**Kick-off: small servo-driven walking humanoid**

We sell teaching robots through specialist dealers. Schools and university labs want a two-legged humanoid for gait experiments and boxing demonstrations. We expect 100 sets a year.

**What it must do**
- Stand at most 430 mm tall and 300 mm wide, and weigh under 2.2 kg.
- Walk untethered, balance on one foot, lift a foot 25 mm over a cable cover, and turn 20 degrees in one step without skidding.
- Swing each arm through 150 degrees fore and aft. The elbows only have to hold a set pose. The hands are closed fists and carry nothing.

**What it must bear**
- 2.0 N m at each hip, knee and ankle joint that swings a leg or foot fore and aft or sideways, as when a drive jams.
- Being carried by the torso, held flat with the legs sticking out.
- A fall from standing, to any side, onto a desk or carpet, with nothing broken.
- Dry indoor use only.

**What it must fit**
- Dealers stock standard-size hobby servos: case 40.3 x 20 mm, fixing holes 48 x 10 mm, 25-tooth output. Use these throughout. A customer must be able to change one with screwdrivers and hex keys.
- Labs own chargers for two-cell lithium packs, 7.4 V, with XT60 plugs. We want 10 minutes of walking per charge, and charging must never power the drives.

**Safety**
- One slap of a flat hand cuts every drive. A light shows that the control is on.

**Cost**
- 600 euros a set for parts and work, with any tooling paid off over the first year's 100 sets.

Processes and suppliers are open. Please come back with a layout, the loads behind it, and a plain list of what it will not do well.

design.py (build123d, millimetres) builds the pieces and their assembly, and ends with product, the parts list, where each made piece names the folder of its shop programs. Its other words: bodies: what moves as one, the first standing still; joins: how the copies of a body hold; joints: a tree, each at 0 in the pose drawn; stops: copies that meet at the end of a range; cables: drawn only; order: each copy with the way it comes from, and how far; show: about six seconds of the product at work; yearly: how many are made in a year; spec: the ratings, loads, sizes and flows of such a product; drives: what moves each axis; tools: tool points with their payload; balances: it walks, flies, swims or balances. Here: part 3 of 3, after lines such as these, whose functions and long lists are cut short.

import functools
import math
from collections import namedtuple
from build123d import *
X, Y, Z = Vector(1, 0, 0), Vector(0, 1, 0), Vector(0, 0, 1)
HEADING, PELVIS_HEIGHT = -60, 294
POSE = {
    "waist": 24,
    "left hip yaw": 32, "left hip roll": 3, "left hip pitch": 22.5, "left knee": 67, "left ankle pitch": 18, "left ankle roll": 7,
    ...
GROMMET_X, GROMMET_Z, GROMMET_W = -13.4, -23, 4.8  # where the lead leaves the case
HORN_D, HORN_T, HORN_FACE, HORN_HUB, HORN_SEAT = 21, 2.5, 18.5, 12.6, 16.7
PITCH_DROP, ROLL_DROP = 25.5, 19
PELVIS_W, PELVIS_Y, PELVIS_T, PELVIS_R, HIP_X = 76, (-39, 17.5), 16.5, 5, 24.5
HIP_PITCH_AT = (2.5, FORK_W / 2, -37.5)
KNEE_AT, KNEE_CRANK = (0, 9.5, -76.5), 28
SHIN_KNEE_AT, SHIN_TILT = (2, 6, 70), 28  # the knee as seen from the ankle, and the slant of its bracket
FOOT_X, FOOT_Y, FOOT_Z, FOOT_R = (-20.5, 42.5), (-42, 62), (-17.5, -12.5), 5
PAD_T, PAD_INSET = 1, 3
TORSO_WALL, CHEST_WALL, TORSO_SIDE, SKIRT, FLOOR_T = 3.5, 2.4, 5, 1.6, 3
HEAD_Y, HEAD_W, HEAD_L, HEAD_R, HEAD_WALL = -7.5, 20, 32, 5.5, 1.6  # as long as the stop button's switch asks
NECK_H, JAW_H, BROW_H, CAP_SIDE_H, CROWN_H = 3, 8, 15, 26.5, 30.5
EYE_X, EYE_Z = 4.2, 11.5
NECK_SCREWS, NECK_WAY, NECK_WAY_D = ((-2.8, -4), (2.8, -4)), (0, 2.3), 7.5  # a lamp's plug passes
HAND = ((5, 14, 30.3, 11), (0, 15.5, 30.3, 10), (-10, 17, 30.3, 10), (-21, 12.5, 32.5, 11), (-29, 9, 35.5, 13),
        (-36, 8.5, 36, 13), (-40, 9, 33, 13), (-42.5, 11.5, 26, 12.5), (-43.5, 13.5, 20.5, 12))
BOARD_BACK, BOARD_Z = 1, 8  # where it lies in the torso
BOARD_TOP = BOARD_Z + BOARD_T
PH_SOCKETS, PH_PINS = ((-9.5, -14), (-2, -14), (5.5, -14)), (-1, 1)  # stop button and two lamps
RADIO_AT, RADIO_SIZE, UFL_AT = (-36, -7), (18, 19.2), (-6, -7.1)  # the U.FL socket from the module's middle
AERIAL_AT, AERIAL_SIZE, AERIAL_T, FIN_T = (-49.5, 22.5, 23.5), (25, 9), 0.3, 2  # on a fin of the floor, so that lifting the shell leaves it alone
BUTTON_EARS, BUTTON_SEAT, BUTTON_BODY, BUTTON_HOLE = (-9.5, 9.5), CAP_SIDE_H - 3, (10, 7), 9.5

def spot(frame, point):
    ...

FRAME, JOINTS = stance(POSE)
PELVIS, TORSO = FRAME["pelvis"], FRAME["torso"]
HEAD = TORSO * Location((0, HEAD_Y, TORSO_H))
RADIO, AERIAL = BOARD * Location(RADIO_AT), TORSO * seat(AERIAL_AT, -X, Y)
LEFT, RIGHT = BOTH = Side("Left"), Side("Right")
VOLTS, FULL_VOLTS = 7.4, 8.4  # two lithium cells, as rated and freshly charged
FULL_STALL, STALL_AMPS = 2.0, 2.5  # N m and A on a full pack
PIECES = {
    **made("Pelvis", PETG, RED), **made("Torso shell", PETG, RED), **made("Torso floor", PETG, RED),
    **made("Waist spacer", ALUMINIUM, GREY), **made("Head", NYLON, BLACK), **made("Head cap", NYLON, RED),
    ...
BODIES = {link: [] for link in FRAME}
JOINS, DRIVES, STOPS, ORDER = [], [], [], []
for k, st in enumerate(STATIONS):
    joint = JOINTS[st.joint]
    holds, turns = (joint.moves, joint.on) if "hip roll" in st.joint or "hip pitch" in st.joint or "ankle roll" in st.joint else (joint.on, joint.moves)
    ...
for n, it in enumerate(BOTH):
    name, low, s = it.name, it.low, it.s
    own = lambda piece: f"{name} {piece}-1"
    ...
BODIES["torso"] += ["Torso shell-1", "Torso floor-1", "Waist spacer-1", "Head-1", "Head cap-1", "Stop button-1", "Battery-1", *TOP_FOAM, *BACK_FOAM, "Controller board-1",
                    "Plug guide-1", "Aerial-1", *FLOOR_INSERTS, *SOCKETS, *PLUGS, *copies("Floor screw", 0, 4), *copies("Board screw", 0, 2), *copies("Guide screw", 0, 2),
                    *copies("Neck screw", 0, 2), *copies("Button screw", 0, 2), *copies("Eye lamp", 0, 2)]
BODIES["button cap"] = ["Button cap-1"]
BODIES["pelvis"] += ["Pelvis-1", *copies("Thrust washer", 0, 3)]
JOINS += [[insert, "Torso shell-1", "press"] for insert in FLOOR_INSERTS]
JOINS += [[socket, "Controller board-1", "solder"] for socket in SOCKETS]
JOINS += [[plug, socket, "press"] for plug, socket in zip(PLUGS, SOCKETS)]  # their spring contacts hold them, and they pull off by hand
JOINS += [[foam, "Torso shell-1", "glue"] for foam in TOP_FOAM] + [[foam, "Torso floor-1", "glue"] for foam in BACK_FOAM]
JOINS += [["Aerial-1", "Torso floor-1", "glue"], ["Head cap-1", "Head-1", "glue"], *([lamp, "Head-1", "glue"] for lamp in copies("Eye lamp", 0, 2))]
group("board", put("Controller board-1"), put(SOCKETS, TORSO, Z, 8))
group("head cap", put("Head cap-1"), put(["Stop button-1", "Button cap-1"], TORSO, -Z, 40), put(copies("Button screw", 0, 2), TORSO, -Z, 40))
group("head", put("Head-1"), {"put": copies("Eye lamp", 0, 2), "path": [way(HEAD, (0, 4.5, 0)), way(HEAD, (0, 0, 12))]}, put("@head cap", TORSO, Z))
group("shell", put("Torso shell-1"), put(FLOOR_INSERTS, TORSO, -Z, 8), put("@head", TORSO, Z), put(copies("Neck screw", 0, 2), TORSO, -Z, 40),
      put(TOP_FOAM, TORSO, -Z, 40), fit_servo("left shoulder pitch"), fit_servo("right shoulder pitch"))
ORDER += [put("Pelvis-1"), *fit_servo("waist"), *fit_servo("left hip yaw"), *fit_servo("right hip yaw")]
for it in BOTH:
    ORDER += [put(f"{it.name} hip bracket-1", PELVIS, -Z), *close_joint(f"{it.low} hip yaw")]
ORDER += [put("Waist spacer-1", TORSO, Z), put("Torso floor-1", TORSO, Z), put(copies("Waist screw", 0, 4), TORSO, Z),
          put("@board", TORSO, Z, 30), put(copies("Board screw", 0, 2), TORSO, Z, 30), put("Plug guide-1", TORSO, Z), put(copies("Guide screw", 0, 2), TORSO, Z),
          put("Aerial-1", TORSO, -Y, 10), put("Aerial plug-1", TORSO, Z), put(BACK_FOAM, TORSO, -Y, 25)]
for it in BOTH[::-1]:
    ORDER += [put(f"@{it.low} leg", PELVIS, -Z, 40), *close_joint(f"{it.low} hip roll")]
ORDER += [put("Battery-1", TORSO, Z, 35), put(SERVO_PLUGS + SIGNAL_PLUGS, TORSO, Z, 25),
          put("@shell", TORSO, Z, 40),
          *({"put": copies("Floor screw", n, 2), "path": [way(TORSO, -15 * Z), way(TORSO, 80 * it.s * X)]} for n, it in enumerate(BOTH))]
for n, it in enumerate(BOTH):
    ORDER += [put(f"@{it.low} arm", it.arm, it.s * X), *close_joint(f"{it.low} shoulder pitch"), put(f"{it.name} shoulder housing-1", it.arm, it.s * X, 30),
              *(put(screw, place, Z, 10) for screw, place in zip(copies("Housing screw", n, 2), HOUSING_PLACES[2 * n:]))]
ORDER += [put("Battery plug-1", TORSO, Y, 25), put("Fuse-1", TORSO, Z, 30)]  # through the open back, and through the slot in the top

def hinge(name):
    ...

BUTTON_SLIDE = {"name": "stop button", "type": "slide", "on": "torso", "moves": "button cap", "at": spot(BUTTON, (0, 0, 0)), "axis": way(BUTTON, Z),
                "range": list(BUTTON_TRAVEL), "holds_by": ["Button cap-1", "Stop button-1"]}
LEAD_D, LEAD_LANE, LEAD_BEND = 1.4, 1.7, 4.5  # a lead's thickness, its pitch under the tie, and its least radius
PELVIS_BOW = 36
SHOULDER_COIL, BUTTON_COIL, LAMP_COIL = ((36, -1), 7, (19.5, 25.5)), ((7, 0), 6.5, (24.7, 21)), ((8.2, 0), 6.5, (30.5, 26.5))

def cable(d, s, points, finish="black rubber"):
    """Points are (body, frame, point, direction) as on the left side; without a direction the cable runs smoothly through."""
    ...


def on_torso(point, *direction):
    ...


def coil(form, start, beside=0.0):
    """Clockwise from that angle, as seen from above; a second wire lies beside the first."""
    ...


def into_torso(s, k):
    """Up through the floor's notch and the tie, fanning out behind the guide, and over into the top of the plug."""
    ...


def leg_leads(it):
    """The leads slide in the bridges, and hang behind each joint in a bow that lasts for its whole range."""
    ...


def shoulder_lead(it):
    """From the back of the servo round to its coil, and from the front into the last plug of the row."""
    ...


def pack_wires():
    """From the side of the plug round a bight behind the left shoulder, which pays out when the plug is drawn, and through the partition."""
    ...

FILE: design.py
def signal_wires():
    """Two wires from the button, two from each lamp, and the aerial's lead."""
    def into_socket(s, k, pin):
        x, y = PH_SOCKETS[k]
        return on_torso((s * (x + pin), y + BOARD_BACK, BOARD_TOP + 8), -Z)

    wires = []
    for pin in PH_PINS:
        aside = 0.75 * pin  # one behind the other, they pass between the lamps' wires in the neck
        wires.append(cable(0.9, -1, [("torso", HEAD, (1.5 * pin, 7, BUTTON_SEAT - 6.25), Y), ("torso", HEAD, (0.6 * pin, 10.2 - aside / 2, 14), -Z),
                                     ("torso", HEAD, (0, 7, 10.8 + aside), -Y), ("torso", HEAD, (0, 3.5 - aside, JAW_H - 1), -Z),
                                     ("torso", HEAD, (0, 1.5 - aside, -TORSO_WALL), -Z), *coil(BUTTON_COIL, 180, -pin / 2),
                                     on_torso((-PH_SOCKETS[0][0] - pin, -9.5, BUTTON_COIL[2][1]), -Y), into_socket(-1, 0, pin)], "red rubber"))
    for k, s in ((1, -1), (2, 1)):
        for pin, colour in zip(PH_PINS, ("black rubber", "red rubber")):
            x, y = EYE_X - 1.27 * s * pin, NECK_WAY[1]
            wires.append(cable(0.7, s, [("torso", HEAD, (x, 9 - HEAD_L / 2, EYE_Z), Y), ("torso", HEAD, (0.4 * x, y + 0.6, JAW_H - 1), -Z),
                                        ("torso", HEAD, (0.4 * x, y, -TORSO_WALL), -Z), *coil(LAMP_COIL, 180, s * pin / 2),
                                        on_torso((9.5 + s * pin / 2, -9 - s * pin / 2, 25)), into_socket(s, k, pin)], colour))
    return wires + [cable(1.13, 1, [("torso", RADIO, (UFL_AT[0] + 4, UFL_AT[1], 2.7), X), on_torso((-32, -7, 15.5), Y), on_torso((-41, 6, 15.5), (-0.3, 1, 0)),
                                    on_torso((-40, 17, 15.2), (0.3, 1, 0)), ("torso", AERIAL, (1.5 - AERIAL_SIZE[0] / 2, -1.5, -1.1), Y)])]


CABLES = [cable(LEAD_D, 1, [("pelvis", PELVIS, (0, -GROMMET_X, GROMMET_Z), Y), ("pelvis", PELVIS, (0, PELVIS_BOW + 3, -10), Z), *into_torso(1, 0)]),
          *(lead for it in BOTH for lead in [*leg_leads(it), shoulder_lead(it)]), *pack_wires(), *signal_wires()]

THIGH_L, SHIN_L = math.hypot(*KNEE_AT[1:]), math.hypot(*SHIN_KNEE_AT[1:])
ROLL_TO_PITCH = PITCH_DROP + ROLL_DROP - HIP_PITCH_AT[2]  # at hip and ankle together
STANDING = PELVIS_HEIGHT - (PELVIS_T + HORN_FACE + ROLL_DROP) - ROLL_TO_PITCH + FOOT_Z[0] - PAD_T
LEAN, DOWN = 9, 2.3  # the lean that brings the weight over one foot, and the lift that counts as on the floor
STRIDE, LIFT, SAG = 20, 22, 2.5  # the standing hip rolls out by as much as it gives under the body, so that the free foot doesn't land early


def leg(side, forward, lift, out=0, toe_out=0):
    """The angles that hold a level foot so far forward and above the floor, with the leg leaning out."""
    down = (STANDING + ROLL_TO_PITCH - lift) / math.cos(math.radians(out)) - ROLL_TO_PITCH
    reach = math.hypot(forward, down)
    corner = lambda a, b, opposite: math.degrees(math.acos((a * a + b * b - opposite * opposite) / (2 * a * b)))
    hip, knee = math.degrees(math.atan2(forward, down)) + corner(THIGH_L, reach, SHIN_L), 180 - corner(THIGH_L, SHIN_L, reach)
    angles = {"hip yaw": toe_out, "hip roll": out, "hip pitch": hip, "knee": knee, "ankle pitch": knee - hip, "ankle roll": -out}
    return {f"{side} {joint}": angle for joint, angle in angles.items()}


def chest(waist, left, right):
    return {"waist": waist, "left shoulder pitch": left, "right shoulder pitch": right}


def stand(left, right, lean):
    """Both feet on the floor, each so far forward; a lean of 1 brings the weight over the left foot, -1 over the right."""
    return leg("left", left, DOWN, -lean * LEAN) | leg("right", right, DOWN, lean * LEAN)


def step(side, forward, lift, toe_out=0):
    """That foot swings, and the weight stays over the other."""
    other = "right" if side == "left" else "left"
    return leg(side, forward, lift, LEAN, toe_out) | leg(other, -forward, DOWN, -LEAN) | {f"{other} hip roll": SAG - LEAN}


SHOW = [{"move": {joint: round(angle - POSE[joint], 1) for joint, angle in (legs | top).items()}, "seconds": seconds} for legs, top, seconds in (
    (stand(-STRIDE, STRIDE, 0), chest(-10, 35, -25), 0.6),
    (stand(-STRIDE, STRIDE, -1), chest(-10, 35, -25), 0.6),
    (step("left", 0, LIFT), chest(0, 5, 5), 0.5),
    (step("left", STRIDE, DOWN), chest(10, -25, 35), 0.5),
    (stand(STRIDE, -STRIDE, 1), chest(10, -25, 35), 0.8),
    (step("right", 0, LIFT), chest(0, 5, 5), 0.5),
    (step("right", STRIDE, DOWN), chest(-10, 35, -25), 0.5),
    (stand(-STRIDE, STRIDE, -1), chest(-10, 35, -25), 0.8),
    (step("left", 0, LIFT, 20), chest(0, 30, 30), 0.6),
    (step("left", 0, DOWN), chest(0, 30, 30), 0.5),
    (stand(0, 0, 0), chest(-35, 88, -20), 0.7),
    (stand(0, 0, 0), chest(35, -20, 88), 0.7))]

product = {
    "name": "Servo biped",
    "yearly": 100,
    "pieces": PIECES,
    "bodies": BODIES,
    "joins": JOINS,
    "joints": [*(hinge(name) for name in JOINTS), BUTTON_SLIDE],
    "stops": STOPS,
    "drives": DRIVES,
    "tools": [{"on": f"{it.name} forearm-1", "at": spot(it.forearm, (it.s * HAND[-1][2], 0, HAND[-1][0])), "payload_kg": 0} for it in BOTH],  # the fists grip nothing
    "balances": True,
    "cables": CABLES,
    "order": ORDER,
    "show": SHOW,
    "spec": {"grams": 1900, "volts": VOLTS,
             "loads": [{"joint": f"left {joint}", "newton_metres": FULL_STALL} for joint in ("hip roll", "hip pitch", "knee", "ankle pitch", "ankle roll")]},
}
